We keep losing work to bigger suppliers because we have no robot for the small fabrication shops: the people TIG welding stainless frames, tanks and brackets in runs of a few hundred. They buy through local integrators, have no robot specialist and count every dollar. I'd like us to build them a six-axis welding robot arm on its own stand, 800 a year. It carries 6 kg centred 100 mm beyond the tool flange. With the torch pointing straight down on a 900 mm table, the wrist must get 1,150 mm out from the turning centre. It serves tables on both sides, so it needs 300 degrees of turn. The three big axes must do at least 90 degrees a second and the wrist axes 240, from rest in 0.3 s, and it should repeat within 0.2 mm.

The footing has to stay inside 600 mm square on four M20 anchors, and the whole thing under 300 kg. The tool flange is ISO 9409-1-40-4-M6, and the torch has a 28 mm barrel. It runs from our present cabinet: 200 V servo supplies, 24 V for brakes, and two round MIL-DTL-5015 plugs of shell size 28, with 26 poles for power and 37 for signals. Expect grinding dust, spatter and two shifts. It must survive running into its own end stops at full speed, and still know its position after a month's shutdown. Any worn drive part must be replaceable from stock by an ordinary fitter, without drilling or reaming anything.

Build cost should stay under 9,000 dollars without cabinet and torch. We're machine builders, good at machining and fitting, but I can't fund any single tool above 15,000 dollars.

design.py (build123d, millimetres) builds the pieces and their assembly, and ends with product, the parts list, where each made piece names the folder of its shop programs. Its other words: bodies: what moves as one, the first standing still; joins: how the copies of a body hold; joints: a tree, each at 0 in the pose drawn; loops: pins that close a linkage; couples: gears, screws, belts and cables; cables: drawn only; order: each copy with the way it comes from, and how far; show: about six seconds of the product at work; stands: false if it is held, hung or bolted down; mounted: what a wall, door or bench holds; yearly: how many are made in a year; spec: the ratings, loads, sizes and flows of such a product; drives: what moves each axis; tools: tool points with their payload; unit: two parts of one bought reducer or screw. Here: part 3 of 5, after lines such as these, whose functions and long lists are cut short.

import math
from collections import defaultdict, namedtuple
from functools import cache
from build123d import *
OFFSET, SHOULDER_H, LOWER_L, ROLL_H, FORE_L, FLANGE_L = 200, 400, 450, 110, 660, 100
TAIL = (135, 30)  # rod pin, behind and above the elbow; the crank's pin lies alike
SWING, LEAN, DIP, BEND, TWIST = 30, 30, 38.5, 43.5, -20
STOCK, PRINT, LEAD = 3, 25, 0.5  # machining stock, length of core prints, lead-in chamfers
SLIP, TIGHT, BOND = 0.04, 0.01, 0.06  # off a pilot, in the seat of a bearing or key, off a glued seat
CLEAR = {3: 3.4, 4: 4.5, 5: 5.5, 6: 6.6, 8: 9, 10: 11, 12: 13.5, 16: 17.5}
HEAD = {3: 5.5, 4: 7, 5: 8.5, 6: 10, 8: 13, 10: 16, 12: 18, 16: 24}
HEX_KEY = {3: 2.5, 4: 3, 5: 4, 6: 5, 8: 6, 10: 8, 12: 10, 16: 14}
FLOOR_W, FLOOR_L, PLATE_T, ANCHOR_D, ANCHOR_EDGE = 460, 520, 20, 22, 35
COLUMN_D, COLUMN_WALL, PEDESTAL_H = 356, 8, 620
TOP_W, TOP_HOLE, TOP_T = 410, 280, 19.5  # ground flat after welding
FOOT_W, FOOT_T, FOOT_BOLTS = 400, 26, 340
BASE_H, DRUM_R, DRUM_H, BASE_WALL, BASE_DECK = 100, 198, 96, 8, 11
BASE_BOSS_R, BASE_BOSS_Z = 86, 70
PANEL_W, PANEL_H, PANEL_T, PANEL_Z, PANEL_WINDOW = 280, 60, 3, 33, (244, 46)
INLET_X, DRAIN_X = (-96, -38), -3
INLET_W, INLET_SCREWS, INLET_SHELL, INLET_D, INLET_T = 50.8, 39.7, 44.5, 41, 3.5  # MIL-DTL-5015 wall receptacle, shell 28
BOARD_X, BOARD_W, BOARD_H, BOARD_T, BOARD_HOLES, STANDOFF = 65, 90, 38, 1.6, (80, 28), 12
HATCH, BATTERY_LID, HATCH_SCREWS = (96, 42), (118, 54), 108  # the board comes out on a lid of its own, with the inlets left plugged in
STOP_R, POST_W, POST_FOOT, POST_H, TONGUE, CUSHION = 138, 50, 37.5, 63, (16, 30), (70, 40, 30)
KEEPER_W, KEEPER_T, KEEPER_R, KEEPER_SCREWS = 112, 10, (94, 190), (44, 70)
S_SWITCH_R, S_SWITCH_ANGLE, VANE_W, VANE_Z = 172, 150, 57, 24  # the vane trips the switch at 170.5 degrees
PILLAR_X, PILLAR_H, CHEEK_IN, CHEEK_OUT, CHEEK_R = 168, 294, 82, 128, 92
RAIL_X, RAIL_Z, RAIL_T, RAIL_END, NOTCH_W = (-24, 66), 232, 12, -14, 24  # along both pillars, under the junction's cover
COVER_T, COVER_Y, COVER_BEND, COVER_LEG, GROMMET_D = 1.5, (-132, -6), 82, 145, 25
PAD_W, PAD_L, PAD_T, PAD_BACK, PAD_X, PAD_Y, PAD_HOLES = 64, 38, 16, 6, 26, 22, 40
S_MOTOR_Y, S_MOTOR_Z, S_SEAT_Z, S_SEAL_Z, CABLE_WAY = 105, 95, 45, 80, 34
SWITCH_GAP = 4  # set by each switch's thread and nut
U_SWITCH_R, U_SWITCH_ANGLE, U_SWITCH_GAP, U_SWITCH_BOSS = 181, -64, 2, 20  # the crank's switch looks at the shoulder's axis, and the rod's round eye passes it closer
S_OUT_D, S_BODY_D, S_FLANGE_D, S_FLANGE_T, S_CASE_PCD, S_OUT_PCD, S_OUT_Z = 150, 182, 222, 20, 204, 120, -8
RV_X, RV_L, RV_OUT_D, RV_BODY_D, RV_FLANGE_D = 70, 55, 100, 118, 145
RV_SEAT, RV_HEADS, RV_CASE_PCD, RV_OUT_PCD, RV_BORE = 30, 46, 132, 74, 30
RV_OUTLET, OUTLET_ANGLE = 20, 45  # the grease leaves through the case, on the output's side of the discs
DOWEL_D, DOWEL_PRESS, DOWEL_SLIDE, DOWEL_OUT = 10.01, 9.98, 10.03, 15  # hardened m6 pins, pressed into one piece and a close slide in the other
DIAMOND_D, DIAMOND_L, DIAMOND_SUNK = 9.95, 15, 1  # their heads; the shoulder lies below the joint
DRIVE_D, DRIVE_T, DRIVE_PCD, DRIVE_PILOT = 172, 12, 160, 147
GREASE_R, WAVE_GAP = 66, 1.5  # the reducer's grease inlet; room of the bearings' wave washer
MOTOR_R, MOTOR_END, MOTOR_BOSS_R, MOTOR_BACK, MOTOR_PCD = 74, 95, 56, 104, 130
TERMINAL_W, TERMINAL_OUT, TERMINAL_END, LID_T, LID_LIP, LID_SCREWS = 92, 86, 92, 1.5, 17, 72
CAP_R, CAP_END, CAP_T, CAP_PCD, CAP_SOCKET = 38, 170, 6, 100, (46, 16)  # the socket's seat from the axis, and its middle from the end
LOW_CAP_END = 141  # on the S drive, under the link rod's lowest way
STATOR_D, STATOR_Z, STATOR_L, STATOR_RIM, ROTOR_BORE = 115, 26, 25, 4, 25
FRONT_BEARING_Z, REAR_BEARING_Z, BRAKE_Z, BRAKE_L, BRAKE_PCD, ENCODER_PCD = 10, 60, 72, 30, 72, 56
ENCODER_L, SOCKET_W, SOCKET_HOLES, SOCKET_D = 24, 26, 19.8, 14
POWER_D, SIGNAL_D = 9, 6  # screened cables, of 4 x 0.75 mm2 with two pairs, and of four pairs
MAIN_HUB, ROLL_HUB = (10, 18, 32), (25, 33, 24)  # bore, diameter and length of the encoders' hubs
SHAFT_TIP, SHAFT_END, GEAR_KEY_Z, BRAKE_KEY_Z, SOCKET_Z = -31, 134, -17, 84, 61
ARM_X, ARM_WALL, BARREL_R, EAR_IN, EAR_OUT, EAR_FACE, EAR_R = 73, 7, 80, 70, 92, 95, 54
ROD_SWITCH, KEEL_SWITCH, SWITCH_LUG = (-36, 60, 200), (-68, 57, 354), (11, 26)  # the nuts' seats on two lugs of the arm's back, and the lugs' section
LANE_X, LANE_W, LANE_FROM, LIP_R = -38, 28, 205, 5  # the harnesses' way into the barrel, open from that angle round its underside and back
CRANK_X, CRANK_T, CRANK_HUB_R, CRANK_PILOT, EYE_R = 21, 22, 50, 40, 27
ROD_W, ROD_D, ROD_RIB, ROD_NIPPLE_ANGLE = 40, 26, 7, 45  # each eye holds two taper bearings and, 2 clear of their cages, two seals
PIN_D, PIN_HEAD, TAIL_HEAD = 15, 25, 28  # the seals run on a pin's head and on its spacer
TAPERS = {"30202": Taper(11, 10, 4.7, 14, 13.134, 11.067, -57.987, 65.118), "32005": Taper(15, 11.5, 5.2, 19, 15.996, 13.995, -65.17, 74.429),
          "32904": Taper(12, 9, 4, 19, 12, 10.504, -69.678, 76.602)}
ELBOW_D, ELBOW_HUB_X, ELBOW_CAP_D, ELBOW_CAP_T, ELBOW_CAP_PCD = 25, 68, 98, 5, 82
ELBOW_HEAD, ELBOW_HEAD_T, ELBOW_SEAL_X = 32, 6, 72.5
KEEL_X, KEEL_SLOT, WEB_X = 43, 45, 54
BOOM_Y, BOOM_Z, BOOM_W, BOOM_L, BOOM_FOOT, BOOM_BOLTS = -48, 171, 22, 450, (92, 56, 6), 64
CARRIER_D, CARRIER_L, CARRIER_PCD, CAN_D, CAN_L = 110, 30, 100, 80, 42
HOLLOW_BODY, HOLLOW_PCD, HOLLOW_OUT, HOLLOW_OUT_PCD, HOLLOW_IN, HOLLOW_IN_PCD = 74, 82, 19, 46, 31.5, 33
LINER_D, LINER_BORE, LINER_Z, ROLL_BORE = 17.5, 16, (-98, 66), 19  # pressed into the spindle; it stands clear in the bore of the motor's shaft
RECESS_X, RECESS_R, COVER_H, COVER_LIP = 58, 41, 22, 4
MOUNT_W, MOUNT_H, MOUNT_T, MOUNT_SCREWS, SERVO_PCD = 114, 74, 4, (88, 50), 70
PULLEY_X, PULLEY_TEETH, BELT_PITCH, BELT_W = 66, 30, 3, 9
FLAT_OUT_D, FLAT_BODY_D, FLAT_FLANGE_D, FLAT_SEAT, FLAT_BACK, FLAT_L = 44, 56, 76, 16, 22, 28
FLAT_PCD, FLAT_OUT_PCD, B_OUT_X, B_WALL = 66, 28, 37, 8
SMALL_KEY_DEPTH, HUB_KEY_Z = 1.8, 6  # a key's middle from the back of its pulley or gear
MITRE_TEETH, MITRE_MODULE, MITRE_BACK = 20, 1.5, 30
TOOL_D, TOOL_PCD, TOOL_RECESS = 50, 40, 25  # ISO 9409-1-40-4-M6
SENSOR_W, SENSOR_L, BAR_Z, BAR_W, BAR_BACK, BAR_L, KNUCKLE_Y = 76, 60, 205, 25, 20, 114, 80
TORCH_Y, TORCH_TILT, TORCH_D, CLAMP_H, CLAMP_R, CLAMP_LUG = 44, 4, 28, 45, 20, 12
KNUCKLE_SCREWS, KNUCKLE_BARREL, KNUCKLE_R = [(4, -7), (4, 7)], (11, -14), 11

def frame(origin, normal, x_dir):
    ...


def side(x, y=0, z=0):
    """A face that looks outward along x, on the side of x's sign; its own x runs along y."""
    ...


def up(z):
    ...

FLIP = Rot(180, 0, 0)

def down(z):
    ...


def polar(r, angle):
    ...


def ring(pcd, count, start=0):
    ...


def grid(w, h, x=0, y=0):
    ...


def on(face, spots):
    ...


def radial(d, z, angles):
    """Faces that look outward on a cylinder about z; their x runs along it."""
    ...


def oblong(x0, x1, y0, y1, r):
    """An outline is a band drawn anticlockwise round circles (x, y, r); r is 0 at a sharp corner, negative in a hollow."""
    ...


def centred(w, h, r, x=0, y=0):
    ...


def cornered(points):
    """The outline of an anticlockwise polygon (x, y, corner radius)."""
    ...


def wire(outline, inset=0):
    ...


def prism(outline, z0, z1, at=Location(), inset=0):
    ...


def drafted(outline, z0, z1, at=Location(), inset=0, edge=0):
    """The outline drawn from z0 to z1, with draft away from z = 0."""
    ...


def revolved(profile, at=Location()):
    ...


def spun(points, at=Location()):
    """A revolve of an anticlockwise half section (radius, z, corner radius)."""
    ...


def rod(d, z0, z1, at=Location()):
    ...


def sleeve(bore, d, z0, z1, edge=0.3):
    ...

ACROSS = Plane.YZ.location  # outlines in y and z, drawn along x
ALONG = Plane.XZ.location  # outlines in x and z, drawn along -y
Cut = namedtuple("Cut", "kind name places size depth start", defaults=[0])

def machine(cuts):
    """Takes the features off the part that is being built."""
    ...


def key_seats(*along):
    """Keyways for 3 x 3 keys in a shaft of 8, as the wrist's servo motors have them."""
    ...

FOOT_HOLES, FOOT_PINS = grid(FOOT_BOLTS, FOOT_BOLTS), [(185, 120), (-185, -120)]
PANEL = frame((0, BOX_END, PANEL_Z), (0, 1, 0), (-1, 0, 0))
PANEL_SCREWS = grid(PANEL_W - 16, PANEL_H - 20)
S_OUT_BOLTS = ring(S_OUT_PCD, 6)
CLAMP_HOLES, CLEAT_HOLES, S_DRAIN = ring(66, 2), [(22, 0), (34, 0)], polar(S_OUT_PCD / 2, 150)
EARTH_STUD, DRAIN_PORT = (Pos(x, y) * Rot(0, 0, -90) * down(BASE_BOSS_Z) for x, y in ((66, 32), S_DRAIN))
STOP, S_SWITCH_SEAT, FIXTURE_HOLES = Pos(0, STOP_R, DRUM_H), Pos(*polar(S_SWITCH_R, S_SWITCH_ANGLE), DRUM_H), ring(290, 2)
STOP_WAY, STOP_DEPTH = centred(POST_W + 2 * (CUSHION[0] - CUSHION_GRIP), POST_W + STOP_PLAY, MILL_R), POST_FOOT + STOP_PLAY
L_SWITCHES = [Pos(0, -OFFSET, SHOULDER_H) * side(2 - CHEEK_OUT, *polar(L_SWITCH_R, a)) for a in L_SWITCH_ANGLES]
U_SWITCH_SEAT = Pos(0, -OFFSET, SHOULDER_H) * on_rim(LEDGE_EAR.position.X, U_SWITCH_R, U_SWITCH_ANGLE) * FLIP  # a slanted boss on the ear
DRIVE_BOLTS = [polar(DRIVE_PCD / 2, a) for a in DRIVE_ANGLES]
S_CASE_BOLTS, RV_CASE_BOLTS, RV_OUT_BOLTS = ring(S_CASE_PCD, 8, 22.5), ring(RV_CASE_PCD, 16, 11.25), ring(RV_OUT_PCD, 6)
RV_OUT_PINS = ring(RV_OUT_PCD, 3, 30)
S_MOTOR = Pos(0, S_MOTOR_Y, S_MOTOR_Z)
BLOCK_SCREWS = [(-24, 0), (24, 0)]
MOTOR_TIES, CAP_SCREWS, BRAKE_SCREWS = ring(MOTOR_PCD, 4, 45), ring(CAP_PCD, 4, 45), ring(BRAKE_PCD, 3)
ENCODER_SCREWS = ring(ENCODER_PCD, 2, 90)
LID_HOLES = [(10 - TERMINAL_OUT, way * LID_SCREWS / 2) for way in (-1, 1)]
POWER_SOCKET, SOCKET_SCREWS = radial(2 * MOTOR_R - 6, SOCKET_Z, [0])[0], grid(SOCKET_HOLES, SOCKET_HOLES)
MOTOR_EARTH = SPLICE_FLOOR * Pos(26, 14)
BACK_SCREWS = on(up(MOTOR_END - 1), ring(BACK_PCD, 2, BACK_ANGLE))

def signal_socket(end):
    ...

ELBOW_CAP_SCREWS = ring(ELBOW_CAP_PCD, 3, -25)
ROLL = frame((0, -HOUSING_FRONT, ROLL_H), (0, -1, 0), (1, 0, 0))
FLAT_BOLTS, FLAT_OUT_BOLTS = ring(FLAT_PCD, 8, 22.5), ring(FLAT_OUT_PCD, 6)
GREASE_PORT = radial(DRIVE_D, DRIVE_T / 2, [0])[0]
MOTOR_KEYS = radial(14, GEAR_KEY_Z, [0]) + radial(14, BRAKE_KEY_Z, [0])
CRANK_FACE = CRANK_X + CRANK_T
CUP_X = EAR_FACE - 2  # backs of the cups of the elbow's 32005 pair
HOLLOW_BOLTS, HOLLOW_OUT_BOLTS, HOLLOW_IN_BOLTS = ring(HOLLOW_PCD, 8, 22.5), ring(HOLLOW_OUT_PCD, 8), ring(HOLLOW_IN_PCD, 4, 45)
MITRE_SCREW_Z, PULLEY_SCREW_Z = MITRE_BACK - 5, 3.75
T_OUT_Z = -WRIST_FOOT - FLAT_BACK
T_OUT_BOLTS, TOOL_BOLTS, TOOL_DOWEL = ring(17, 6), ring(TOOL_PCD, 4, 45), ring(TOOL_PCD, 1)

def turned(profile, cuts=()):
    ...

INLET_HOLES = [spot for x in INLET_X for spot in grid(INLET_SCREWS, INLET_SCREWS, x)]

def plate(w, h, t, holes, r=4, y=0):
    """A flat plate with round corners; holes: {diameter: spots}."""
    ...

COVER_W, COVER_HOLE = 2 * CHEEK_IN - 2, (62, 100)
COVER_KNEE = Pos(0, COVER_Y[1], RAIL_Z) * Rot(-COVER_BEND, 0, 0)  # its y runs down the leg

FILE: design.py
def make_box_cover():
    with BuildPart() as lid:
        outside, top = -TERMINAL_OUT - LID_T, TERMINAL_END + LID_T
        with BuildSketch(Plane.XZ):
            add(Face(wire(cornered([(outside, DRIVE_T + 1, 0), (-TERMINAL_OUT, DRIVE_T + 1, 0), (-TERMINAL_OUT, TERMINAL_END, LID_T),
                                    (LID_LIP - TERMINAL_OUT, TERMINAL_END, 0), (LID_LIP - TERMINAL_OUT, top, 0), (outside, top, 2 * LID_T)]))))
        extrude(amount=TERMINAL_W / 2 - 1, both=True)
        with Locations([(x, y, top) for x, y in LID_HOLES]):
            Hole(CLEAR[4] / 2, LID_T)
    return lid.part


BOOM_CLIP = frame((0, -BOOM_W / 2, BOOM_L - 15), (0, -1, 0), (-1, 0, 0))
BOOM_TIE = frame((0, -BOOM_W / 2, 120), (0, -1, 0), (1, 0, 0))  # a spare fixing for the torch lead
BOOM_CUTS = [Cut("drill", "rivet nuts", [BOOM_CLIP, BOOM_TIE], 9, 3)]


def make_boom():
    with BuildPart() as boom:
        with BuildSketch():
            RectangleRounded(BOOM_W, BOOM_W, 3)
            RectangleRounded(BOOM_W - 4, BOOM_W - 4, 1, mode=Mode.SUBTRACT)
        extrude(amount=BOOM_L)
        machine(BOOM_CUTS)
    return boom.part


KNUCKLE = Pos(BAR_W / 2, -KNUCKLE_Y) * Rot(TORCH_TILT, 0, 0)
TORCH_BAR_CUTS = [Cut("drill", "stem screw", [up(BAR_W / 2)], CLEAR[8], BAR_W), Cut("tap through", "knuckle", on(KNUCKLE * ACROSS, KNUCKLE_SCREWS), 6, BAR_W)]


def make_torch_bar():
    with BuildPart() as bar:
        with BuildSketch(Plane.XZ.offset(-BAR_BACK)):
            Rectangle(BAR_W, BAR_W)
        extrude(amount=BAR_L)
        machine(TORCH_BAR_CUTS)
    return bar.part


CLAMP_END = -TORCH_Y - CLAMP_R - 12
CLAMP_SCREWS = [side(10, CLAMP_END + 6, z) for z in (-12, 12)]
TORCH_CLAMP_CUTS = [
    Cut("drill", "knuckle", on(side(CLAMP_LUG), KNUCKLE_SCREWS), CLEAR[6], CLAMP_LUG),
    Cut("drill", "near jaw", CLAMP_SCREWS, CLEAR[5], 9),
    Cut("tap through", "far jaw", [p * up(-11) for p in CLAMP_SCREWS], 5, 9),
    Cut("slit", "slit", [side(1)], oblong(CLAMP_END - 10, -TORCH_Y - 10, -CLAMP_H, CLAMP_H, 0), 2),
]


def clamp_section():
    with BuildSketch() as section:
        with Locations((0, -TORCH_Y)):
            Circle(CLAMP_R)
        add([Face(wire(oblong(0, CLAMP_LUG, -TORCH_Y, 13, 2))), Face(wire(oblong(-10, 10, CLAMP_END, -TORCH_Y, 3)))])
        with Locations(KNUCKLE_BARREL):
            Circle(KNUCKLE_R - 0.5)
            with Locations((KNUCKLE_R, 0)):
                Rectangle(10, 2, mode=Mode.SUBTRACT)
        with Locations((0, -TORCH_Y)):
            Circle(TORCH_D / 2, mode=Mode.SUBTRACT)
    return section.sketch


def make_torch_clamp():
    section = clamp_section()
    with BuildPart() as clamp:
        extrude(section, CLAMP_H / 2, both=True)
        machine(TORCH_CLAMP_CUTS)
    return clamp.part


# ======== Bought parts
def holes(face, spots, d, depth):
    return Cut("drill", "", on(face, spots), d, depth)


def hexagon(across, z0, z1, at=Location(), sides=6):
    return prism([(*polar(across / 2 / math.cos(math.pi / sides), 360 * k / sides), 0) for k in range(sides)], z0, z1, at)


def keyed(profile, bore, width, depth, z0=-200, z1=200):
    """A hub with a DIN 6885 keyway on the +x side of its bore."""
    with BuildPart() as hub:
        add(revolved(profile))
        add(prism(oblong(0, bore / 2 + depth, -width / 2, width / 2, 0), z0, z1), mode=Mode.SUBTRACT)
    return hub.part


@cache
def make_screw(standard, d, length):
    tip = [(0, -length), (d, -length, min(0.12 * d, 0.6))]
    with BuildPart() as screw:
        if standard == "ISO4762":
            top = d
            add(revolved(tip + [(d, 0), (HEAD[d], 0), (HEAD[d], d, d / 10), (0, d)]))
        elif standard == "ISO10642":
            top = 0
            add(revolved(tip + [(d, -0.62 * d), (2.24 * d, 0), (0, 0)]))
        else:
            top = 0
            add(revolved(tip + [(d, 0), (0, 0)]))
        add(hexagon({"ISO4762": HEX_KEY[d], "ISO10642": d - 2, "ISO4026": d / 2}[standard], top - 0.55 * d, top), mode=Mode.SUBTRACT)
    return screw.part


def make_locknut(d, across, high):
    with BuildPart() as nut:
        add(hexagon(across, 0, 0.75 * high))
        add(revolved([(0, 0), (across - 1, 0), (across - 1, high, 1), (0, high)]))
        add(rod(d, 0, high), mode=Mode.SUBTRACT)
    return nut.part


def make_thin_nut(d, across):
    with BuildPart() as nut:
        add(hexagon(across, 0, d / 2))
        Hole(d / 2)
    return nut.part


def make_cap_nut():
    with BuildPart() as nut:
        add([hexagon(10, 0, 4.8), spun([(0, 0, 0), (4.75, 0, 0), (4.75, 12, 4.7), (0, 12, 0)])])
        add(rod(6, 0, 7.2), mode=Mode.SUBTRACT)
    return nut.part


def make_washer(bore, d, t):
    return turned([(bore, 0), (d, 0), (d, t), (bore, t)])


def make_dowel(d, length):
    return turned([(0, 0), (d, 0, d / 10), (d, length, d / 10), (0, length)])


def make_key(width, length):
    with BuildPart() as key:
        with BuildSketch():
            SlotOverall(length, width)
        extrude(amount=width)
    return key.part


def make_standoff():
    with BuildPart() as post:
        add(hexagon(5.5, 0, STANDOFF))
        Hole(1.5)
    return post.part


BEARINGS = {"6004": (20, 42, 12), "6003": (17, 35, 10), "6805": (25, 37, 7), "608": (8, 22, 7),
            "6812": (60, 78, 10), "6816": (80, 100, 10), "6820": (100, 125, 13), "30202": (15, 35, 11.75), "32005": (25, 47, 15), "32904": (20, 37, 12)}


def ball_track(number, play):
    """The balls, drawn as a ridge on the inner ring."""
    bore, d, w = BEARINGS[number]
    land, crest = (bore + share * (d - bore) + 2 * play for share in (0.28, 0.4))
    return [(land, 0), (land, 0.3 * w - play), (crest, 0.3 * w - play), (crest, 0.7 * w + play), (land, 0.7 * w + play), (land, w)]


def make_inner_ring(number):
    bore, d, w = BEARINGS[number]
    return turned([(bore, 0, 0.2), *ball_track(number, 0), (bore, w, 0.2)])


def make_outer_ring(number):
    bore, d, w = BEARINGS[number]
    return turned([(d, 0, 0.3), (d, w, 0.3), *ball_track(number, 0.05)[::-1]])


def make_cup(number):
    d, taper = BEARINGS[number][1], TAPERS[number]
    small, large = (0.04 + (z - taper.apex) * math.tan(math.radians(taper.angle)) for z in (0, taper.cup))
    with BuildPart() as cup:
        add(spun([(small, 0, 0), (d / 2, 0, 0.6), (d / 2, taper.cup, 0), (large, taper.cup, 0)]))
    return cup.part


def make_cone(number):
    """The inner ring with its two ribs, its rollers and their cage."""
    (bore, d, w), taper = BEARINGS[number], TAPERS[number]
    half, lean, length = math.radians(taper.angle - taper.lean), math.radians(taper.lean), 0.68 * taper.cone
    front, low, high = (w - share * taper.cone for share in (1, 0.87, 0.19))
    r_low, r_high = ((z - taper.apex) * math.tan(lean - half) + 0.05 for z in (low, high))
    lip, rib = r_low + 0.12 * taper.roller, r_high + 0.35 * taper.roller
    cage, flare, sheet = (bore + d) / 4 + 0.2 * taper.roller, 0.41 * taper.cone * math.tan(lean), 0.12 * taper.roller
    with BuildPart() as cone:
        with Locations(up((low + high) / 2)):
            Cone(cage - flare, cage + flare, 0.82 * taper.cone)
            Cone(cage - flare - sheet, cage + flare - sheet, 0.82 * taper.cone, mode=Mode.SUBTRACT)
        with Locations([Rot(0, 0, 360 * k / taper.count) * up(taper.apex) * Rot(0, taper.lean, 0) * up(taper.reach) for k in range(taper.count)]):
            Cone((taper.reach - length / 2) * math.tan(half), (taper.reach + length / 2) * math.tan(half), length)
        add(spun([(bore / 2, front, 0), (lip, front, 0), (lip, low, 0), (r_low, low, 0), (r_high, high, 0), (rib, high, 0), (rib, w, 0), (bore / 2, w, 0.6)]))
    return cone.part


def make_wave_washer():
    """Four waves; drawn 0.2 higher than its gap, free it is 3 high."""
    crests = [(9.5 * k, -0.1 if k % 2 else WAVE_GAP - 0.3) for k in range(-3, 4)]
    with BuildPart() as washer:
        with BuildSketch(Plane.XZ):
            with BuildLine():
                under, over = (Spline([(x, z + t) for x, z in crests], tangents=[(1, 0), (1, 0)]) for t in (0, 0.4))
                Line(under @ 0, over @ 0)
                Line(under @ 1, over @ 1)
            make_face()
        extrude(amount=22, both=True)
        add(revolved([(35.5, -1), (41, -1), (41, 3), (35.5, 3)]), mode=Mode.INTERSECT)
    return washer.part


def make_liner_bush():
    """It caps an end of the liner with a rounded mouth."""
    mouth, seat = LINER_BORE / 2 - 0.1, LINER_D / 2 - 0.02
    with BuildPart() as bush:
        add(spun([(seat, -6, 0), (seat + 2.5, -6, 0), (seat + 2.5, 3, 0.8), (mouth, 3, 2.5), (mouth, 0, 0), (seat, 0, 0)]))
    return bush.part


SEALS = {8: (22, 7), 20: (35, 7), 25: (35, 4), 30: (47, 5), 45: (52, 4), 50: (72, 8), 80: (100, 10)}  # DIN 3760; 25 and 45 are narrow rings without spring
ROD_SEAL = (37, 4)  # a narrow ring too, on the head and spacer of the crank's pin


def make_lip_seal(bore, size=None):
    d, w = size or SEALS[bore]
    k = min(1, (d - bore) / 14)
    return turned([(bore + 3 * k, 0), (d, 0, LEAD * k), (d, w, LEAD * k), (d - 3 * k, w), (d - 3 * k, 2 * k), (bore + 5 * k, 2 * k), (bore + 5 * k, w - 0.5),
                   (bore + 2 * k, w - 0.5), (bore, w - 1.5), (bore, w - 2.5), (bore + 3 * k, 2 * k * k)])


def make_sealing_cap():
    return turned([(0, 0), (RV_BORE, 0, LEAD), (RV_BORE, 8, LEAD), (RV_BORE - 4, 8), (RV_BORE - 4, 2), (0, 2)])


def make_vent_plug():
    return make_screw("ISO4026", 6, 6)


def make_grease_nipple():
    with BuildPart() as nipple:
        add(revolved([(0, -5.5), (6, -5.5, 0.6), (6, 3), (4.9, 4.4), (4.9, 5.8), (6.5, 6.8), (6.5, 7.9), (3.2, 10.5), (0, 10.5)]))
        add(hexagon(7, 0, 3))
    return nipple.part


GLAND_H = 20


def make_cable_gland():
    with BuildPart() as gland:
        add([revolved([(0, -8), (20, -8, LEAD), (20, 15), (23, 15), (23, GLAND_H, 3), (0, GLAND_H)]), hexagon(24, 0, 4), hexagon(24, 7, 15)])
        Hole(6.5)
    return gland.part


HARNESS_D, HARNESS_CABLES, HARNESS_PITCH = 5, 4, 5.5  # each harness is a row of thin cables
ROWS_APART, ROWS_CLOSE = 14, 6  # the cleats hold the rows apart, so that neither forces the other into a tighter bend
CLEAT_W, CLEAT_L, CLEAT_H, CLEAT_FOOT, ENTRY_T, CLAMP_POST_L = 26, 20, NOTCH_W, 8, 8, 70
TRUNKS, TRUNK_BEND = [(15, 8), (12, -8)], 51  # power and signals: diameter, and place beside the other


def harness_rows(apart):
    """The places of both harnesses' cables in a section through them."""
    return [((k - (HARNESS_CABLES - 1) / 2) * HARNESS_PITCH, row * apart / 2) for row in (-1, 1) for k in range(HARNESS_CABLES)]


def make_cable_clamp():
    return plate(78, 24, 6, {**{d: [(x, 0)] for d, x in TRUNKS}, CLEAR[5]: CLAMP_HOLES})


def make_cable_entry():
    return plate(78, 30, ENTRY_T, {HARNESS_D: harness_rows(ROWS_CLOSE), CLEAR[5]: CLAMP_HOLES})


def make_cleat():
    """The cables run along y, one row above the other."""
    with BuildPart() as block:
        add([prism(oblong(-CLEAT_W / 2, CLEAT_HOLES[1][0] + 6, -CLEAT_L / 2, CLEAT_L / 2, 2), 0, CLEAT_FOOT), prism(centred(CLEAT_W, CLEAT_L, 2), 0, CLEAT_H)])
        machine([holes(up(CLEAT_FOOT), CLEAT_HOLES, CLEAR[5], CLEAT_FOOT), holes(Pos(0, -CLEAT_L / 2, CLEAT_H / 2) * ALONG, harness_rows(ROWS_APART), HARNESS_D, CLEAT_L)])
    return block.part


def make_harness_grommet():
    return plate(LANE_W + 0.1, NOTCH_W + 0.1, RAIL_T, {HARNESS_D: harness_rows(ROWS_APART)}, 3)


def make_grommet():
    bore, rim = GROMMET_D - 6, GROMMET_D + 5
    return turned([(bore, -COVER_T - 2, 0.4), (rim, -COVER_T - 2, 0.8), (rim, -COVER_T), (GROMMET_D, -COVER_T), (GROMMET_D, 0), (rim, 0), (rim, 2, 0.8), (bore, 2, 0.4)])


FITTING_H = 19


def make_hose_fitting():
    with BuildPart() as fitting:
        add([revolved([(0, -8), (6, -8, LEAD), (6, 0), (11.8, 0), (11.8, FITTING_H, 1), (0, FITTING_H)]), hexagon(12, 0, 4)])
        Hole(1.5)
    return fitting.part


def make_clamp_post():
    with BuildPart() as post:
        add(revolved([(0, 0), (9.44, 0, 0.64), (9.44, CLAMP_POST_L, 0.64), (0, CLAMP_POST_L)]))
        add(hexagon(8, 0, CLAMP_POST_L, Rot(0, 0, 30)), mode=Mode.INTERSECT)
        add(revolved([(0, -8), (5, -8, 0.48), (5, -1.2), (3.96, -1.2), (3.96, 0), (0, 0)]))
        machine([holes(up(CLAMP_POST_L), [(0, 0)], 5, 10)])
    return post.part


CLIP_D, BAND_W, BAND_T, LINING, CLIP_SCREW_X, CLIP_LEGS = 13, 12, 0.8, 1.5, 15, 1.8
CLIP_EYE = Vector(-CLIP_SCREW_X, 0, CLIP_D / 2 + LINING + BAND_T)  # from the clip's screw; the cable runs along y


def make_clip_band():
    r, bend, leg, end = CLIP_EYE.Z - BAND_T / 2, 1.5 + BAND_T / 2, CLIP_LEGS - BAND_T / 2, CLIP_SCREW_X + 6
    fall = math.degrees(math.asin((CLIP_EYE.Z - leg - bend) / (r + bend)))
    knee = polar(r + bend, fall)[0]
    with BuildPart() as band:
        with BuildLine(Plane.XZ) as path:
            Line((end, BAND_T / 2), (0, BAND_T / 2))
            CenterArc((0, CLIP_EYE.Z), r, -90, -270 - fall)
            CenterArc((knee, leg + bend), bend, 180 - fall, 90 + fall)
            Line((knee, leg), (end, leg))
        with BuildSketch(Plane((end, 0, BAND_T / 2), x_dir=(0, 1, 0), z_dir=(-1, 0, 0))):
            Rectangle(BAND_W, BAND_T)
        sweep(path=path.line)
        add(rod(5.3, -1, 3, Pos(CLIP_SCREW_X, 0)), mode=Mode.SUBTRACT)
        fillet(band.edges().filter_by(Axis.Z).group_by(Axis.X)[-1], 0.4 * BAND_W)
    return band.part


def make_clip_lining():
    with BuildPart() as lining:
        with BuildSketch(Plane.YZ) as channel:
            with Locations((0, LINING / 2)):
                Rectangle(BAND_W + 2.4, 2 * BAND_T + LINING)
            with Locations((0, BAND_T / 2)):
                Rectangle(BAND_W + 0.1, BAND_T + 0.1, mode=Mode.SUBTRACT)
            with Locations((0, -0.5)):
                Rectangle(BAND_W - 4, 1.2, mode=Mode.SUBTRACT)
        extrude(amount=5.34)
        revolve(channel.sketch, axis=Axis((0, 0, CLIP_EYE.Z), (0, 1, 0)), revolution_arc=285)
        split(bisect_by=Plane.XY)
    return lining.part


RIVET_HEAD = 1.5


def make_rivet_nut():
    """Without the collar that setting folds behind the wall"""
    with BuildPart() as nut:
        add(revolved([(6, -14), (8.9, -14, 0.4), (8.9, 0), (13, 0), (13, RIVET_HEAD), (7.2, RIVET_HEAD), (7.2, -7.5), (6, -7.5)]))
        with Locations(up(-7.3)), PolarLocations(4.45, 24):
            Box(0.3, 0.53, 13.4, mode=Mode.SUBTRACT)
    return nut.part


def make_earth_lug():
    return plate(10, 18, 1, {5.3: [(0, 0)]}, y=-4)


def make_buffer():
    return turned([(0, -12), (8, -12, 0.6), (8, 0), (30, 0), (27, 18, 2), (0, 18)])


def make_stop_pad():
    with BuildPart() as pad:
        add(prism(centred(PAD_W, PAD_L, 3), 0, PAD_T))
        with Locations(on(up(PAD_T), ring(PAD_HOLES, 2))):
            CounterBoreHole(CLEAR[6] / 2, 6, PAD_T - PAD_BACK)
    return pad.part


def make_stop_cushion():
    return plate(*CUSHION, {}, 3)


SWITCH_L, LINK_SWITCH_L = 62, 35


def make_switch(d, length):
    return turned([(0, -length), (d, -length, LEAD), (d, 0, LEAD), (0, 0)])


def make_turret_reducer_case():
    low = S_SEAT_Z - S_FLANGE_T
    return turned([(S_OUT_D + 0.2, 0), (S_BODY_D, 0, 1), (S_BODY_D, low), (S_FLANGE_D, low, 1), (S_FLANGE_D, S_SEAT_Z, 1), (S_BODY_D - 3 * SLIP, S_SEAT_Z), (S_BODY_D - 3 * SLIP, 50, 1),
                   (S_OUT_D + 0.2, 50), (S_OUT_D + 0.2, 42.1), (168.2, 42.1), (168.2, 9.9), (S_OUT_D + 0.2, 9.9)], [holes(up(S_SEAT_Z), S_CASE_BOLTS, CLEAR[8], S_FLANGE_T)])


def make_turret_reducer_carrier():
    return turned([(40, S_OUT_Z, 2), (S_OUT_D - SLIP, S_OUT_Z, 1), (S_OUT_D - SLIP, 10), (168, 10), (168, 42), (S_OUT_D, 42), (S_OUT_D, 50), (60, 50), (60, 55.9), (48, 55.9),
                   (48, 70.1), (56, 70.1), (56, 72), (45, 72), (45, S_SEAL_Z - 0.5, LEAD), (40, S_SEAL_Z - 0.5, 1)],
                  [holes(down(S_OUT_Z), S_OUT_BOLTS, 10, 20), holes(up(50), [S_DRAIN], 5, 50 - S_OUT_Z)])


def make_centre_gear():
    return turned(sleeve(48.1, 167.6, 56, 70, 1))


def input_gear(d, z0, z1):
    seat = SHAFT_TIP - 4
    nose = [(25, seat, LEAD)] if z0 > seat else [(10, seat), (10, z0 - 2), (25, z0 - 2, LEAD)]
    return keyed([(CLEAR[4], seat), *nose, (25, z0), (d, z0, LEAD), (d, z1, LEAD), (25, z1), (25, -6), (14, -6, LEAD), (14, SHAFT_TIP), (CLEAR[4], SHAFT_TIP)], 14, 5, 2.3, SHAFT_TIP + 1)


def make_turret_pinion():
    return input_gear(41.6, 55 - S_MOTOR_Z, 71 - S_MOTOR_Z)


def make_input_gear():
    return input_gear(RV_BORE - 1, -22, -10)

def make_arm_reducer_case():
    return turned([(RV_OUT_D + 0.2, 6), (RV_BODY_D - SLIP, 6, 1), (RV_BODY_D - SLIP, RV_SEAT), (RV_FLANGE_D, RV_SEAT, LEAD), (RV_FLANGE_D, RV_HEADS, LEAD), (RV_BODY_D, RV_HEADS),
                   (RV_BODY_D, 52, 1), (RV_OUT_D + 0.2, 52), (RV_OUT_D + 0.2, 44.1), (108.2, 44.1), (108.2, 13.9), (RV_OUT_D + 0.2, 13.9)],
                  [holes(up(RV_HEADS), RV_CASE_BOLTS, CLEAR[6], RV_HEADS - RV_SEAT), holes(radial(RV_BODY_D, RV_OUTLET, [0])[0], [(0, 0)], 5, 6)])


def make_arm_reducer_carrier():
    return turned([(RV_BORE, 0, LEAD), (RV_OUT_D - SLIP, 0, LEAD), (RV_OUT_D - SLIP, 14), (108, 14), (108, 44), (RV_OUT_D, 44), (RV_OUT_D, RV_L, 1), (RV_BORE, RV_L, 1)],
                  [holes(up(RV_L), RV_OUT_BOLTS, 14, RV_L - RV_HEADS), holes(up(RV_HEADS), RV_OUT_BOLTS, CLEAR[8], RV_HEADS),
                   holes(down(0), [(x, -y) for x, y in RV_OUT_PINS], DOWEL_SLIDE, DOWEL_OUT + 2)])


def make_roll_reducer_case():
    return turned([(26.2, -25.5), (HOLLOW_BODY - SLIP, -25.5, 0.8), (HOLLOW_BODY - SLIP, 0), (90, 0), (90, 8), (HOLLOW_BODY, 8), (HOLLOW_BODY, HOLLOW_OUT - 1, 0.8), (62.2, HOLLOW_OUT - 1),
                   (62.2, 13.1), (67.2, 13.1), (67.2, 2.2), (26.2, 2.2)], [holes(up(8), HOLLOW_BOLTS, CLEAR[4], 8)])


def make_roll_reducer_output():
    return turned([(26.2, 2.3), (67, 2.3), (67, 13), (62, 13), (62, HOLLOW_OUT, LEAD), (32, HOLLOW_OUT), (32, HOLLOW_OUT - 3), (26.2, HOLLOW_OUT - 3)], [holes(up(HOLLOW_OUT), HOLLOW_OUT_BOLTS, 4, 8)])


def make_roll_reducer_input():
    return turned([(21, -HOLLOW_IN), (42, -HOLLOW_IN, LEAD), (42, -25.7), (26, -25.7), (26, 15), (21, 15)], [holes(down(-HOLLOW_IN), HOLLOW_IN_BOLTS, 3, 5.8)])


def make_flat_reducer_case():
    return turned([(FLAT_OUT_D + 0.2, 3), (FLAT_BODY_D - SLIP, 3, LEAD), (FLAT_BODY_D - SLIP, FLAT_SEAT), (FLAT_FLANGE_D, FLAT_SEAT, 0.3), (FLAT_FLANGE_D, FLAT_BACK, 0.3), (FLAT_BODY_D - SLIP, FLAT_BACK),
                   (FLAT_BODY_D - SLIP, FLAT_L, LEAD), (11.1, FLAT_L), (11.1, 22.1), (42.2, 22.1), (42.2, 13.1), (49.2, 13.1), (49.2, 5.9), (FLAT_OUT_D + 0.2, 5.9)],
                  [holes(up(FLAT_BACK), FLAT_BOLTS, CLEAR[3], FLAT_BACK - FLAT_SEAT)])


def make_flat_reducer_output(spots, pins=()):
    cuts = [holes(down(0), spots, 4, 9), holes(down(0), pins, 6 + 2 * TIGHT, 9)]
    return turned([(0, 0), (FLAT_OUT_D - SLIP, 0, 0.3), (FLAT_OUT_D - SLIP, 6), (49, 6), (49, 13), (0, 13)], [cut for cut in cuts if cut.places])


def make_wave_generator(shoulder, hub, end):
    return turned([(0, 13.4), (42, 13.4), (42, 22), (11, 22), (11, shoulder), (7.98, shoulder), (7.98, end, LEAD), (0, end)], [key_seats(hub + HUB_KEY_Z)])


def make_stator(d, bore, stack, heads, rim):
    inner, outer = bore + 2.6, d - 2 * rim
    return turned([(inner, -heads, 1.5), (outer, -heads, 1.5), (outer, 0), (d, 0), (d, stack), (outer, stack), (outer, stack + heads, 1.5), (inner, stack + heads, 1.5),
                   (inner, stack), (bore, stack), (bore, 0), (inner, 0)])


def make_rotor(d, bore, stack, poles):
    with BuildPart() as rotor:
        add(revolved(sleeve(bore, d, -2, stack + 2)))
        with Locations(up(stack / 2)), PolarLocations(d / 2, poles):
            Box(5, 1, stack + 4, mode=Mode.SUBTRACT)  # between the magnets
    return rotor.part


def make_brake(d, length, hub, disc, screws, size, taps):
    return turned([(hub + 2, 0), (d, 0, LEAD), (d, 4), (d - 4, 4), (d - 4, 9), (d, 9), (d, length, 1), (hub + 2, length), (hub + 2, 9), (disc + 2, 9), (disc + 2, 4), (hub + 2, 4)],
                  [holes(up(length), screws, CLEAR[size], length), holes(up(length), screws, HEAD[size] + 0.5, 5), holes(up(length), taps, 3, 7)])


def make_brake_disc(bore, length, hub, disc, key, depth):
    return keyed([(bore, 1), (hub, 1), (hub, 4.1), (disc, 4.1), (disc, 8.9), (hub, 8.9), (hub, length), (bore, length)], bore, key, depth)


def make_encoder(d, length, hub, screws):
    with BuildPart() as encoder:
        add(revolved(sleeve(hub + 0.2, d, 0, length, 1)))
        add(prism([(x, y, 4) for x, y in screws], 0, 2))  # torque arm
        add(prism(centred(10, 5, 1, 0, d / 2 - 5), length, length + 6))  # its lead's plug
        machine([holes(up(2), screws, CLEAR[3], 2), holes(up(2), [(0, 0)], hub + 2.2, 2)])
    return encoder.part


def make_encoder_hub(bore, hub, length):
    return turned(sleeve(bore, hub, 1, length), [Cut("drill", "", hub_screw(bore, hub, length), 3, 5)])


def hub_screw(bore, hub, length):
    return radial(hub, length - 4, [0])


SERVO_L = 86


def make_wrist_motor():
    with BuildPart() as motor:
        add(prism(centred(60, 60, 3), -8, 0))
        add(prism(centred(60, 60, 14), -62, -8))  # winding and brake
        add(revolved([(0, -SERVO_L), (54, -SERVO_L, 3), (54, -62), (0, -62)]))  # encoder
        add(rod(50, 0, 3))
        machine([holes(up(0), ring(SERVO_PCD, 4, 45), 4, 8), holes(up(3), [(0, 0)], 8.1, 63)])
    return motor.part


def make_wrist_motor_shaft():
    return turned([(0, -59.9), (7.98, -59.9), (7.98, 27, LEAD), (0, 27)], [key_seats(PULLEY_X - RECESS_X + HUB_KEY_Z)])


PULLEY_R, BELT_Z = PULLEY_TEETH * BELT_PITCH / math.tau, 13.85


def make_pulley():
    tips = 2 * PULLEY_R - 0.76
    with BuildPart() as pulley:
        add(keyed([(8, 0), (20, 0), (20, 7.5), (32, 7.5), (32, 8.7), (tips, 8.7), (tips, 19), (32, 19), (32, 20.2), (8, 20.2)], 8, 3, 1.4))
        with Locations(up(BELT_Z)), PolarLocations(tips / 2, PULLEY_TEETH):
            Box(2.56, 1.9, 10.3, mode=Mode.SUBTRACT)
        machine([Cut("drill", "", radial(20, PULLEY_SCREW_Z, [0]), 4, 8)])
    return pulley.part


def make_belt(centres):
    def point(s, r):
        half = centres + math.pi * PULLEY_R
        far, s = divmod(s, half)
        x, y = (s, r) if s < centres else (centres + r * math.sin((s - centres) / PULLEY_R), r * math.cos((s - centres) / PULLEY_R))
        return (centres - x, -y) if far else (x, y)

    tooth = ((-0.85, 0.37), (-0.55, 1.5), (0.55, 1.5), (0.85, 0.37))
    inside = [point((k + 0.5) * BELT_PITCH + u, PULLEY_R - h) for k in range(2 * centres // BELT_PITCH + PULLEY_TEETH) for u, h in tooth]
    with BuildPart() as belt:
        extrude(Face(wire([(0, 0, PULLEY_R + 0.8), (centres, 0, PULLEY_R + 0.8)]), [Wire.make_polygon(inside)]), BELT_W / 2, both=True)
    return belt.part


def make_mitre_gear():
    """The pitch cone's apex is the origin."""
    heel, s = MITRE_TEETH * MITRE_MODULE / math.sqrt(2), math.sqrt(0.5)
    toe, root = 0.68, -1.25 * MITRE_MODULE
    flank = [(-2.2, 1.38), (-0.9, 1.34), (0, 1.12), (0.8, 0.82), (MITRE_MODULE, 0.48)]
    section = [Vector((heel + h) * s, w, (heel - h) * s) for h, w in flank + [(h, -w) for h, w in flank[::-1]]]
    d, z = 2 * (heel + root) * s, (heel - root) * s
    tooth = Solid.make_loft([Wire.make_polygon([p * k for p in section]) for k in (toe + 0.005, 0.995)], ruled=True)
    with BuildPart() as gear:
        add(keyed([(8, z * toe), (d * toe, z * toe), (d, z), (24, z + (d - 24) / 2), (24, MITRE_BACK, LEAD), (8, MITRE_BACK)], 8, 3, 1.4))
        add([tooth.moved(Rot(0, 0, 360 * k / MITRE_TEETH)) for k in range(MITRE_TEETH)])
        machine([Cut("drill", "", radial(24, MITRE_SCREW_Z, [0]), 4, 10)])
    return gear.part


SOCKET_T, SPOUT = 2.5, (-16, 0, 12)


def make_motor_socket():
    with BuildPart() as socket:
        add(prism(centred(SOCKET_W, SOCKET_W, 3), 0, SOCKET_T))
        add(revolved([(0, -8), (SOCKET_D - 0.2, -8, LEAD), (SOCKET_D - 0.2, 0), (17, 0), (17, 20, 2), (0, 20)]))
        add(rod(POWER_D + 4, 0, -SPOUT[0], frame((0, 0, SPOUT[2]), (-1, 0, 0), (0, 1, 0))))
        machine([holes(up(SOCKET_T), SOCKET_SCREWS, CLEAR[3], SOCKET_T)])
    return socket.part


INLET_BACK = 55


def make_inlet(*pins):
    """pins: how many stand on each ring, from the outside inward."""
    with BuildPart() as inlet:
        add(prism(centred(INLET_W, INLET_W, 5), 0, INLET_T))
        add(revolved([(0, -INLET_BACK), (26, -INLET_BACK, 1), (26, -42), (INLET_D, -34), (INLET_D, 0), (INLET_SHELL, 0), (INLET_SHELL, 24, 1), (INLET_D - 3, 24), (INLET_D - 3, 6), (0, 6)]))
        add(prism(centred(38, 12, 2), 1 - INLET_BACK, 11 - INLET_BACK))  # the saddles of its cable clamp
        add([rod(1.6, 6, 16, p) for pcd, count in zip((29, 19.5, 10, 0), pins) for p in on(up(0), ring(pcd, count))])
        add(prism(centred(2.5, 3, 0, 0, INLET_D / 2 - 2), 6, 22))  # key
        machine([holes(up(INLET_T), grid(INLET_SCREWS, INLET_SCREWS), CLEAR[4], INLET_T)])
    return inlet.part


BLOCK_W, BLOCK_H, PLUG_H = 38, 24, 26


def make_plug_block(length, plugs=()):
    with BuildPart() as block:
        add(prism(centred(58, 14, 3), 0, 4))
        add(prism(centred(BLOCK_W, length, 2), 0, BLOCK_H))
        for x in plugs:
            add(prism(centred(16, length - 4, 2, x), BLOCK_H, BLOCK_H + PLUG_H))
        machine([holes(up(4), BLOCK_SCREWS, CLEAR[4], 4)])
    return block.part


LEAD_D, CLIP_X = 26, 30


def make_lead_clip():
    with BuildPart() as clip:
        add(prism(oblong(-8, CLIP_X - 5, -8, 8, 2), 0, 2))
        add(rod(LEAD_D + 5, 0, 16, Pos(CLIP_X, 0)))
        machine([holes(up(16), [(CLIP_X, 0)], LEAD_D + 1, 16), holes(up(2), [(0, 0)], CLEAR[6], 2)])
    return clip.part


STEM_END = BAR_Z - BAR_W / 2 - FLANGE_L


def make_collision_sensor():
    with BuildPart() as sensor:
        add(hexagon(SENSOR_W, 9, SENSOR_L, Rot(0, 0, 22.5), 8))
        chamfer(sensor.edges(), 2)
        add(revolved([(0, -4), (TOOL_RECESS - SLIP, -4, LEAD), (TOOL_RECESS - SLIP, 0), (68, 0, 1), (68, SENSOR_L), (15, SENSOR_L), (15, STEM_END - 5), (22, STEM_END - 5, 1), (22, STEM_END), (0, STEM_END)]))
        add(hexagon(19, SENSOR_L, SENSOR_L + 10))
        cover, switch = radial(SENSOR_W, (SENSOR_L + 9) / 2, (22.5, 90))
        add([drafted(centred(46, 42, 5), 0, 11, cover * up(-8), edge=1.5), drafted(centred(44, 28, 6), 0, 12, switch * up(-4), edge=4)])
        add([rod(4.5, 3, 4.5, p) for p in on(cover, grid(35, 31))] + [rod(5.5, 0, 3, p) for p in on(up(SENSOR_L), ring(62, 4))])  # screw heads
        machine([holes(up(SENSOR_L), TOOL_BOLTS, 11, SENSOR_L - 20), holes(up(20), TOOL_BOLTS, CLEAR[6], 20), holes(down(0), TOOL_DOWEL, 6.1, 8), holes(up(STEM_END), [(0, 0)], 8, 17)])
    return sensor.part


TORCH_TOP, TORCH_COLLAR, TORCH_CUP, TORCH_TIP, TORCH_TAIL = 80, -120, -148, -180, 110
TORCH_INLET = frame((0, 0, 15), (-0.3, -0.3, 0.9), (3, 0, 1))


def make_torch():
    with BuildPart() as torch:
        add(revolved([(0, TORCH_TIP - 8), (2.4, TORCH_TIP - 3), (2.4, TORCH_CUP - 12), (16, TORCH_CUP - 12), (16, TORCH_COLLAR), (TORCH_D, TORCH_COLLAR),
                      (TORCH_D, CLAMP_H / 2), (TORCH_D + 4, CLAMP_H / 2), (TORCH_D + 4, CLAMP_H / 2 + 5, 1.5), (TORCH_D, CLAMP_H / 2 + 5), (TORCH_D, TORCH_TOP, 1),
                      (12, TORCH_TOP), (12, TORCH_TOP + 12), (22, TORCH_TOP + 12, 3), (22, TORCH_TOP + 30, 4), (0, TORCH_TOP + 30)]))
        add([hexagon(14, 0, 57, TORCH_INLET), rod(12, 0, TORCH_TAIL, TORCH_INLET)])
    return torch.part


def make_torch_ring():
    return turned(sleeve(12, TORCH_D, TORCH_TOP, TORCH_TOP + 2))


def make_torch_union():
    with BuildPart() as nut:
        add(hexagon(17, 57, 69, TORCH_INLET))
        add(rod(12, 57, 69, TORCH_INLET), mode=Mode.SUBTRACT)
    return nut.part


def make_torch_insulator():
    return turned(sleeve(16, TORCH_D, TORCH_CUP, TORCH_COLLAR, 1.5))


def make_gas_cup():
    return turned([(12, TORCH_TIP), (17, TORCH_TIP), (25, TORCH_TIP + 7), (25, TORCH_CUP), (16, TORCH_CUP), (16, TORCH_TIP + 9)])


STAND = Rot(0, 0, -SWING)
BASE = STAND * up(PEDESTAL_H)
TURRET = up(PEDESTAL_H + BASE_H)
SHOULDER = TURRET * Pos(0, -OFFSET, SHOULDER_H)
LOWER = SHOULDER * Rot(LEAN, 0, 0)
CRANK = SHOULDER * Rot(DIP, 0, 0)
UPPER = LOWER * up(LOWER_L) * Rot(DIP - LEAN, 0, 0)
PINS = [link * Pos(0, *TAIL) * ACROSS for link in (CRANK, UPPER)]
ROD = PINS[0] * Rot(0, 0, 90 + LEAN - DIP)
NECK_AT = UPPER * ROLL
FORE = UPPER * Pos(0, -FORE_L, ROLL_H)
WRIST = FORE * Rot(BEND - 90, 0, 0)
TOOL = WRIST * Rot(0, 0, TWIST)
CLAMP = TOOL * up(-BAR_Z) * KNUCKLE
TORCH = CLAMP * Pos(0, -TORCH_Y)
BOOM = UPPER * Pos(0, BOOM_Y, BOOM_Z + BOOM_FOOT[2])

# ======== Where each copy lies, on which body, and when it goes in
PLACES, BODIES, JOINS, SCREWS = defaultdict(list), defaultdict(list, base=[]), [], {}
SCREW_NAMES = {"ISO4762": "Cap screw", "ISO10642": "Countersunk screw", "ISO4026": "Set screw"}


def point(place, *local):
    return [round(v, 3) for v in (place * Pos(*local) if local else place).position]


def way(place, local=(0, 0, 1)):
    return [round(v, 6) for v in ((place * Pos(*local)).position - place.position).normalized()]


def copy_of(piece, body, place):
    PLACES[piece].append(place)
    BODIES[body].append(f"{piece}-{len(PLACES[piece])}")
    return BODIES[body][-1]


def last(piece):
    return f"{piece}-{len(PLACES[piece])}"


def step(names, place, travel):
    """They come in along the place's z, from the side of travel's sign."""
    return {"put": names, "from": way(place, (0, 0, travel)), "travel": abs(travel)} if travel else {"put": names}


def put(piece, body, place, travel=0, **joins):
    hosts = {kind: last(other) for kind, other in joins.items()}
    name = copy_of(piece, body, place)
    JOINS.extend([name, host, kind] for kind, host in hosts.items())
    return step([name], place, travel)


def put_all(piece, body, places, travel):
    return step([copy_of(piece, body, place) for place in places], places[0], travel)


def put_unit(parts, place, travel=0):
    """parts: (piece, body), or (piece, body, place) where it is turned against the others."""
    return step([copy_of(piece, body, *(own or [place])) for piece, body, *own in parts], place, travel)


def screw(d, length, body, places, standard="ISO4762"):
    piece = f"{SCREW_NAMES[standard]} M{d}x{length}"
    SCREWS[piece] = {"bought": f"{standard} M{d}x{length}", "finish": "blackened steel"}
    return put_all(piece, body, places, length + d)


def group(name, steps, place, travel):
    return [{"group": name, "steps": steps}, step(["@" + name], place, travel)]


def ball_bearing(number, place, travel, inner, outer, shaft=None, housing=None):
    """inner, outer: the bodies of its rings; it is pressed on the shaft or into the housing."""
    result = put_unit([(f"Bearing {number} inner ring", inner), (f"Bearing {number} outer ring", outer)], place, travel)
    JOINS.extend([ring_, last(host), "press"] for ring_, host in zip(result["put"], (shaft, housing)) if host)
    return result


def flanged_socket(piece, place):
    return [put(piece, "turret", place, 20), screw(3, 8, "turret", on(place * up(SOCKET_T), SOCKET_SCREWS))]


def main_motor(axis, gear, cap):
    """One of the three main drives, built on the bench and bolted to the turret.

    The power socket's lead is laid in the channel before the stator goes in, and is spliced last; the encoder is plugged in with its cap held beside it."""
    at, rotor = MOTORS[axis], f"{axis} rotor"
    back = at * up(BRAKE_Z + BRAKE_L)
    steps = [
        put("Motor housing", "turret", at),
        *flanged_socket("Power socket", POWER_SOCKETS[axis]),
        put("Main stator", "turret", at * up(STATOR_Z), -60, glue="Motor housing"),
        *group(rotor, [
            put("Motor shaft", rotor, at),
            put("Main rotor", rotor, at * up(STATOR_Z), 110, glue="Motor shaft"),
            ball_bearing("6004", at * up(FRONT_BEARING_Z), -60, rotor, "turret", "Motor shaft"),
            ball_bearing("6003", at * up(REAR_BEARING_Z), 70, rotor, "turret", "Motor shaft", "Motor housing"),
            put("Key 5x16", rotor, at * MOTOR_KEYS[1] * up(-3), 10, press="Motor shaft"),
        ], at, -125),
        put("Wave washer", "turret", at * up(FRONT_BEARING_Z - WAVE_GAP), -50),
        put("Drive flange", "turret", at, -70),
        put("Grease nipple", "turret", at * GREASE_PORT, 15),
        screw(5, 20, "turret", on(at * down(5), MOTOR_TIES)),
        put("Lip seal 20", "turret", at * down(7), -50, press="Drive flange"),
        put("Key 5x16", rotor, at * MOTOR_KEYS[0] * up(-3), 10, press="Motor shaft"),
        put(gear, rotor, at, -35),
        screw(4, 12, rotor, [at * down(SHAFT_TIP - 4)]),
        put_unit([("Main brake", "turret"), ("Main brake disc", rotor)], at * up(BRAKE_Z), 60),
        screw(4, 35, "turret", on(back * up(-5), BRAKE_SCREWS)),
        put_unit([("Main encoder", "turret"), ("Main encoder hub", rotor)], back, 30),
        screw(3, 8, "turret", on(back * up(2), ENCODER_SCREWS)),
        screw(3, 4, rotor, [back * p for p in hub_screw(*MAIN_HUB)], "ISO4026"),
        *group(f"{axis} cap", [put(cap, "turret", at), *flanged_socket("Signal socket", SIGNAL_SOCKETS[axis])], at, 50),
        screw(4, 16, "turret", on(at * up(MOTOR_BACK + CAP_T), CAP_SCREWS)),
        screw(5, 10, "turret", [at * p for p in BACK_SCREWS]),
        *earth("turret", at * MOTOR_EARTH),
        put("Box cover", "turret", at, 100),
        screw(4, 10, "turret", on(at * up(TERMINAL_END + LID_T), LID_HOLES)),
    ]
    return [*group(f"{axis} motor", steps, at, 80), screw(6, 20 if axis == "S" else 25, "turret", on(at * up(DRIVE_T), DRIVE_BOLTS))]


def arm_reducer(body, link, sign, length):
    case, carrier = SHOULDER * side(sign * RV_X) * Rot(0, 0, sign * OUTLET_ANGLE), link * side(sign * RV_X)
    steps = [put_unit([("Arm reducer case", "turret"), ("Arm reducer carrier", body, carrier)], case), put("Sealing cap", body, carrier * up(4), -20, press="Arm reducer carrier")]
    return [*group(f"{body} gear", steps, case, 70),
            screw(6, 30, "turret", on(case * up(RV_HEADS), RV_CASE_BOLTS)), screw(8, length, body, on(carrier * up(RV_HEADS), RV_OUT_BOLTS))]


def elbow_bearing(sign):
    """Fitted on the bench: the seal's lip holds the spacer, and the cup shuts the cone in."""
    hub = UPPER * side(sign) * up(-1)
    steps = [
        put("Lip seal 30", "lower arm", hub * up(ELBOW_SEAL_X), 35, press="Lower arm"),
        put("Elbow spacer", "upper arm", hub, 35),
        put_unit([("Cup 32005", "lower arm"), ("Cone 32005", "upper arm")], hub * down(CUP_X), -25),
    ]
    JOINS.append([last("Cup 32005"), "Lower arm-1", "press"])
    return steps


def elbow_cap(ear):
    return [put("Shim", "lower arm", ear * up(CUP_X - EAR_FACE), 10), put("Elbow cap", "lower arm", ear, 15), screw(5, 16, "lower arm", on(ear * up(ELBOW_CAP_T), ELBOW_CAP_SCREWS))]


def rod_bearings(body, pin, number="30202", seal="Lip seal 25", inner="Cone spacer", outer="Rod spacer"):
    """The seals' lips face outward, so that they shut dust out and let old grease by; one of them holds the spacer."""
    steps = [put(inner, body, pin, 30)]
    for face in (pin, pin * FLIP):
        steps += [put_unit([(f"Cup {number}", "rod"), (f"Cone {number}", body)], face * up(ROD_RIB / 2), 25),
                  put(seal, "rod", face * up(ROD_W / 2 - SEALS[PIN_HEAD][1]), 10, press="Link rod")]
        JOINS.append([last(f"Cup {number}"), "Link rod-1", "press"])
    return [*steps, put(outer, body, pin, 15)]


def rod_pin(piece, body, pin, size=12, washer=2.5):
    return [put(piece, body, pin, -125), put(f"Washer M{size}", body, pin * up(CRANK_FACE), 25), put(f"Locknut M{size}", body, pin * up(CRANK_FACE + washer), 25)]


def dowels(length, body, face, spots, host):
    return [put(f"Dowel 10x{length}", body, p, length + 10, press=host) for p in on(face * up(DOWEL_OUT - length), spots)]


def diamond_pins(name, length, body, face, host):
    """Each is pressed in with its lands along the bolt circle, so that the pilot alone centres the carrier and the pins bear only torque."""
    places = [face * Pos(x, y, DIAMOND_L - DIAMOND_SUNK - length) * Rot(0, 0, math.degrees(math.atan2(y, x))) for x, y in RV_OUT_PINS]
    return [put(name, body, p, length + 10, press=host) for p in places]


def earth(body, place):
    """The lug lies on a machined face that is masked from the paint."""
    return [put("Earth lug", body, place, 110), put("Toothed washer", body, place * up(1), 110), screw(5, 10, body, [place * up(1.6)])]


def cleat(piece, body, place, travel=110, **way_in):
    return [{**put(piece, body, place, travel), **way_in}, screw(5, 16, body, on(place * up(CLEAT_FOOT), CLEAT_HOLES))]


def keyed_hub(piece, shaft, body, hub, key_z, screw_z, travel):
    """Its key carries the torque; the set screw bears on the key."""
    seat = lambda z: hub * radial(8, z, [0])[0] * up(-SMALL_KEY_DEPTH)
    return [put("Key 3x10", body, seat(key_z), 10, press=shaft), put(piece, body, hub, travel), screw(4, 6, body, [seat(screw_z) * up(3 + 6)], "ISO4026")]


def pulley(shaft, body, hub):
    return keyed_hub("Pulley", shaft, body, hub, HUB_KEY_Z, PULLEY_SCREW_Z, 25)


def mitre_gear(shaft, body, apex):
    return [put("Gear spacer", body, apex, -25), *keyed_hub("Mitre gear", shaft, body, apex, MITRE_BACK - HUB_KEY_Z, MITRE_SCREW_Z, -25)]


def wrist_motor(axis, mount):
    at, rotor = FORE * mount, f"{axis} rotor"
    steps = [put_unit([("Wrist motor", "forearm"), ("Wrist motor shaft", rotor)], at), put("Motor plate", "forearm", at, 35),
             screw(4, 10, "forearm", on(at * up(MOUNT_T), ring(SERVO_PCD, 4, 45))), *pulley("Wrist motor shaft", rotor, at * up(PULLEY_X - RECESS_X))]
    return [*group(f"{axis} motor", steps, at, 110), screw(4, 12, "forearm", on(at * up(MOUNT_T), grid(*MOUNT_SCREWS)))]


PANEL_AT = BASE * PANEL
LID_AT = PANEL_AT * Pos(BOARD_X, 0, PANEL_T)
BOARD_AT = LID_AT * down(-STANDOFF)
MOTORS = {"S": TURRET * S_MOTOR, "L": SHOULDER * side(-CHEEK_OUT), "U": SHOULDER * side(CHEEK_OUT)}
SOCKET_TURN = {"S": Rot(0, 0, -90), "L": Rot(0, 0, 90), "U": Rot(0, 0, -90)}
POWER_SOCKETS = {axis: at * POWER_SOCKET * SOCKET_TURN[axis] for axis, at in MOTORS.items()}
SIGNAL_SOCKETS = {axis: at * signal_socket(LOW_CAP_END if axis == "S" else CAP_END) * SOCKET_TURN[axis] for axis, at in MOTORS.items()}
ROLL_BACK = NECK_AT * down(-CAN_L)
B_CASE, T_CASE, CROSS = FORE * side(-B_OUT_X), WRIST * up(T_OUT_Z), WRIST * ACROSS
CROSS_TURN = 90 - BEND  # the cross shaft stands as its belt does
T_INPUT = WRIST * Rot(0, 0, CROSS_TURN + 180 / MITRE_TEETH)
S_SWITCH = BASE * S_SWITCH_SEAT * up(BASE_H - DRUM_H + VANE_Z - SWITCH_GAP)
SHOULDER_SWITCHES = [TURRET * seat * down(ARM_X + 0.5 + SWITCH_GAP - CHEEK_OUT) for seat in L_SWITCHES]
ELBOW_SWITCHES = [LOWER * side(-flank - SWITCH_GAP, y, z) * FLIP for flank, (_, y, z) in ((ROD_D / 2, ROD_SWITCH), (KEEL_X + 2, KEEL_SWITCH))]  # set to trip 48 degrees down and 61 up
CRANK_SWITCH = TURRET * U_SWITCH_SEAT * up(U_SWITCH_R - math.hypot(*TAIL) - EYE_R - U_SWITCH_GAP)  # set to trip 71 degrees up
DRAIN_END, COVER_GROMMET, LEAD_RING = PANEL_AT * Pos(DRAIN_X, 0) * FLIP, TURRET * COVER_KNEE * Pos(*COVER_HOLE, COVER_T), BOOM * BOOM_CLIP * up(RIVET_HEAD)

# The socket screws are class 12.9. Those of the earth lugs have toothed washers; all others go in with threadlocker, which also seals the grease rooms' through holes.
# The machined joints of grease rooms, motor housings and covers are closed on liquid flange sealant, not drawn
ORDER = [
    # Pedestal: MAG fillet welds
    put("Floor plate", "base", STAND),
    put("Column", "base", STAND * up(PLATE_T), 30, weld="Floor plate"),
    put("Top plate", "base", BASE * up(-TOP_T), 30, weld="Column"),
    *dowels(30, "base", BASE, FOOT_PINS, "Top plate"),

    # Axis S
    *group("body", [
        put("Turret", "turret", TURRET),
        put("Lip seal 45", "turret", TURRET * down(S_SEAL_Z), 90, press="Turret"),
        put_unit([("Turret reducer case", "turret"), ("Turret reducer carrier", "base", BASE * up(BASE_H)), ("Centre gear", "centre gear")], TURRET, -90),
        screw(8, 35, "turret", on(TURRET * down(S_SEAT_Z - S_FLANGE_T), S_CASE_BOLTS)),
        *group("foot", [
            put("Base", "base", BASE),
            put("Hose fitting", "base", BASE * DRAIN_PORT, 90),
            *earth("base", BASE * EARTH_STUD),
            put("Stop post", "base", BASE * STOP * up(-STOP_DEPTH), 55),
            # Each block is bonded by its far end, in the middle of the way, so that it has room to bulge
            *[put("Stop cushion", "base", p, 55, glue="Base") for p in on(BASE * STOP * up(-STOP_DEPTH), ring(POST_W + CUSHION[0], 2))],
            put("Stop keeper", "base", BASE * STOP, 40),
            screw(8, 25, "base", on(BASE * STOP * up(KEEPER_T), grid(*KEEPER_SCREWS))),
            put("Overrun switch", "base", S_SWITCH, -130),
            put("Thin nut", "base", BASE * S_SWITCH_SEAT * down(-BASE_DECK), 90),
        ], BASE, -70),
        screw(10, 40, "base", on(BASE * down(BASE_BOSS_Z), S_OUT_BOLTS)),
    ], BASE, 50),
    put_all("Washer M16", "base", on(BASE * up(FOOT_T - 1), FOOT_HOLES), 10),
    screw(16, 45, "base", on(BASE * up(FOOT_T + 2), FOOT_HOLES)),
    *group("panel", [
        put("Connector plate", "base", PANEL_AT),
        put("Power inlet", "base", PANEL_AT * Pos(INLET_X[0], 0, PANEL_T), 30),
        put("Signal inlet", "base", PANEL_AT * Pos(INLET_X[1], 0, PANEL_T), 30),
        screw(4, 8, "base", on(PANEL_AT * up(PANEL_T + INLET_T), INLET_HOLES)),
        put("Hose fitting", "base", DRAIN_END, 20),
        put("Cap nut", "base", DRAIN_END * down(-PANEL_T), 20),
    ], PANEL_AT, 80),
    screw(5, 12, "base", on(PANEL_AT * up(PANEL_T), PANEL_SCREWS)),
    *group("battery", [
        put("Battery lid", "base", LID_AT),
        put_all("Standoff", "base", on(LID_AT * FLIP, grid(*BOARD_HOLES)), 10),
        screw(3, 8, "base", on(LID_AT * up(PANEL_T), grid(*BOARD_HOLES))),
        put("Battery board", "base", BOARD_AT, 20),
        screw(3, 6, "base", on(BOARD_AT * up(BOARD_T), grid(*BOARD_HOLES))),
    ], LID_AT, 50),
    screw(4, 8, "base", on(LID_AT * up(PANEL_T), ring(HATCH_SCREWS, 2))),
    *main_motor("S", "Turret pinion", "Low cap"),
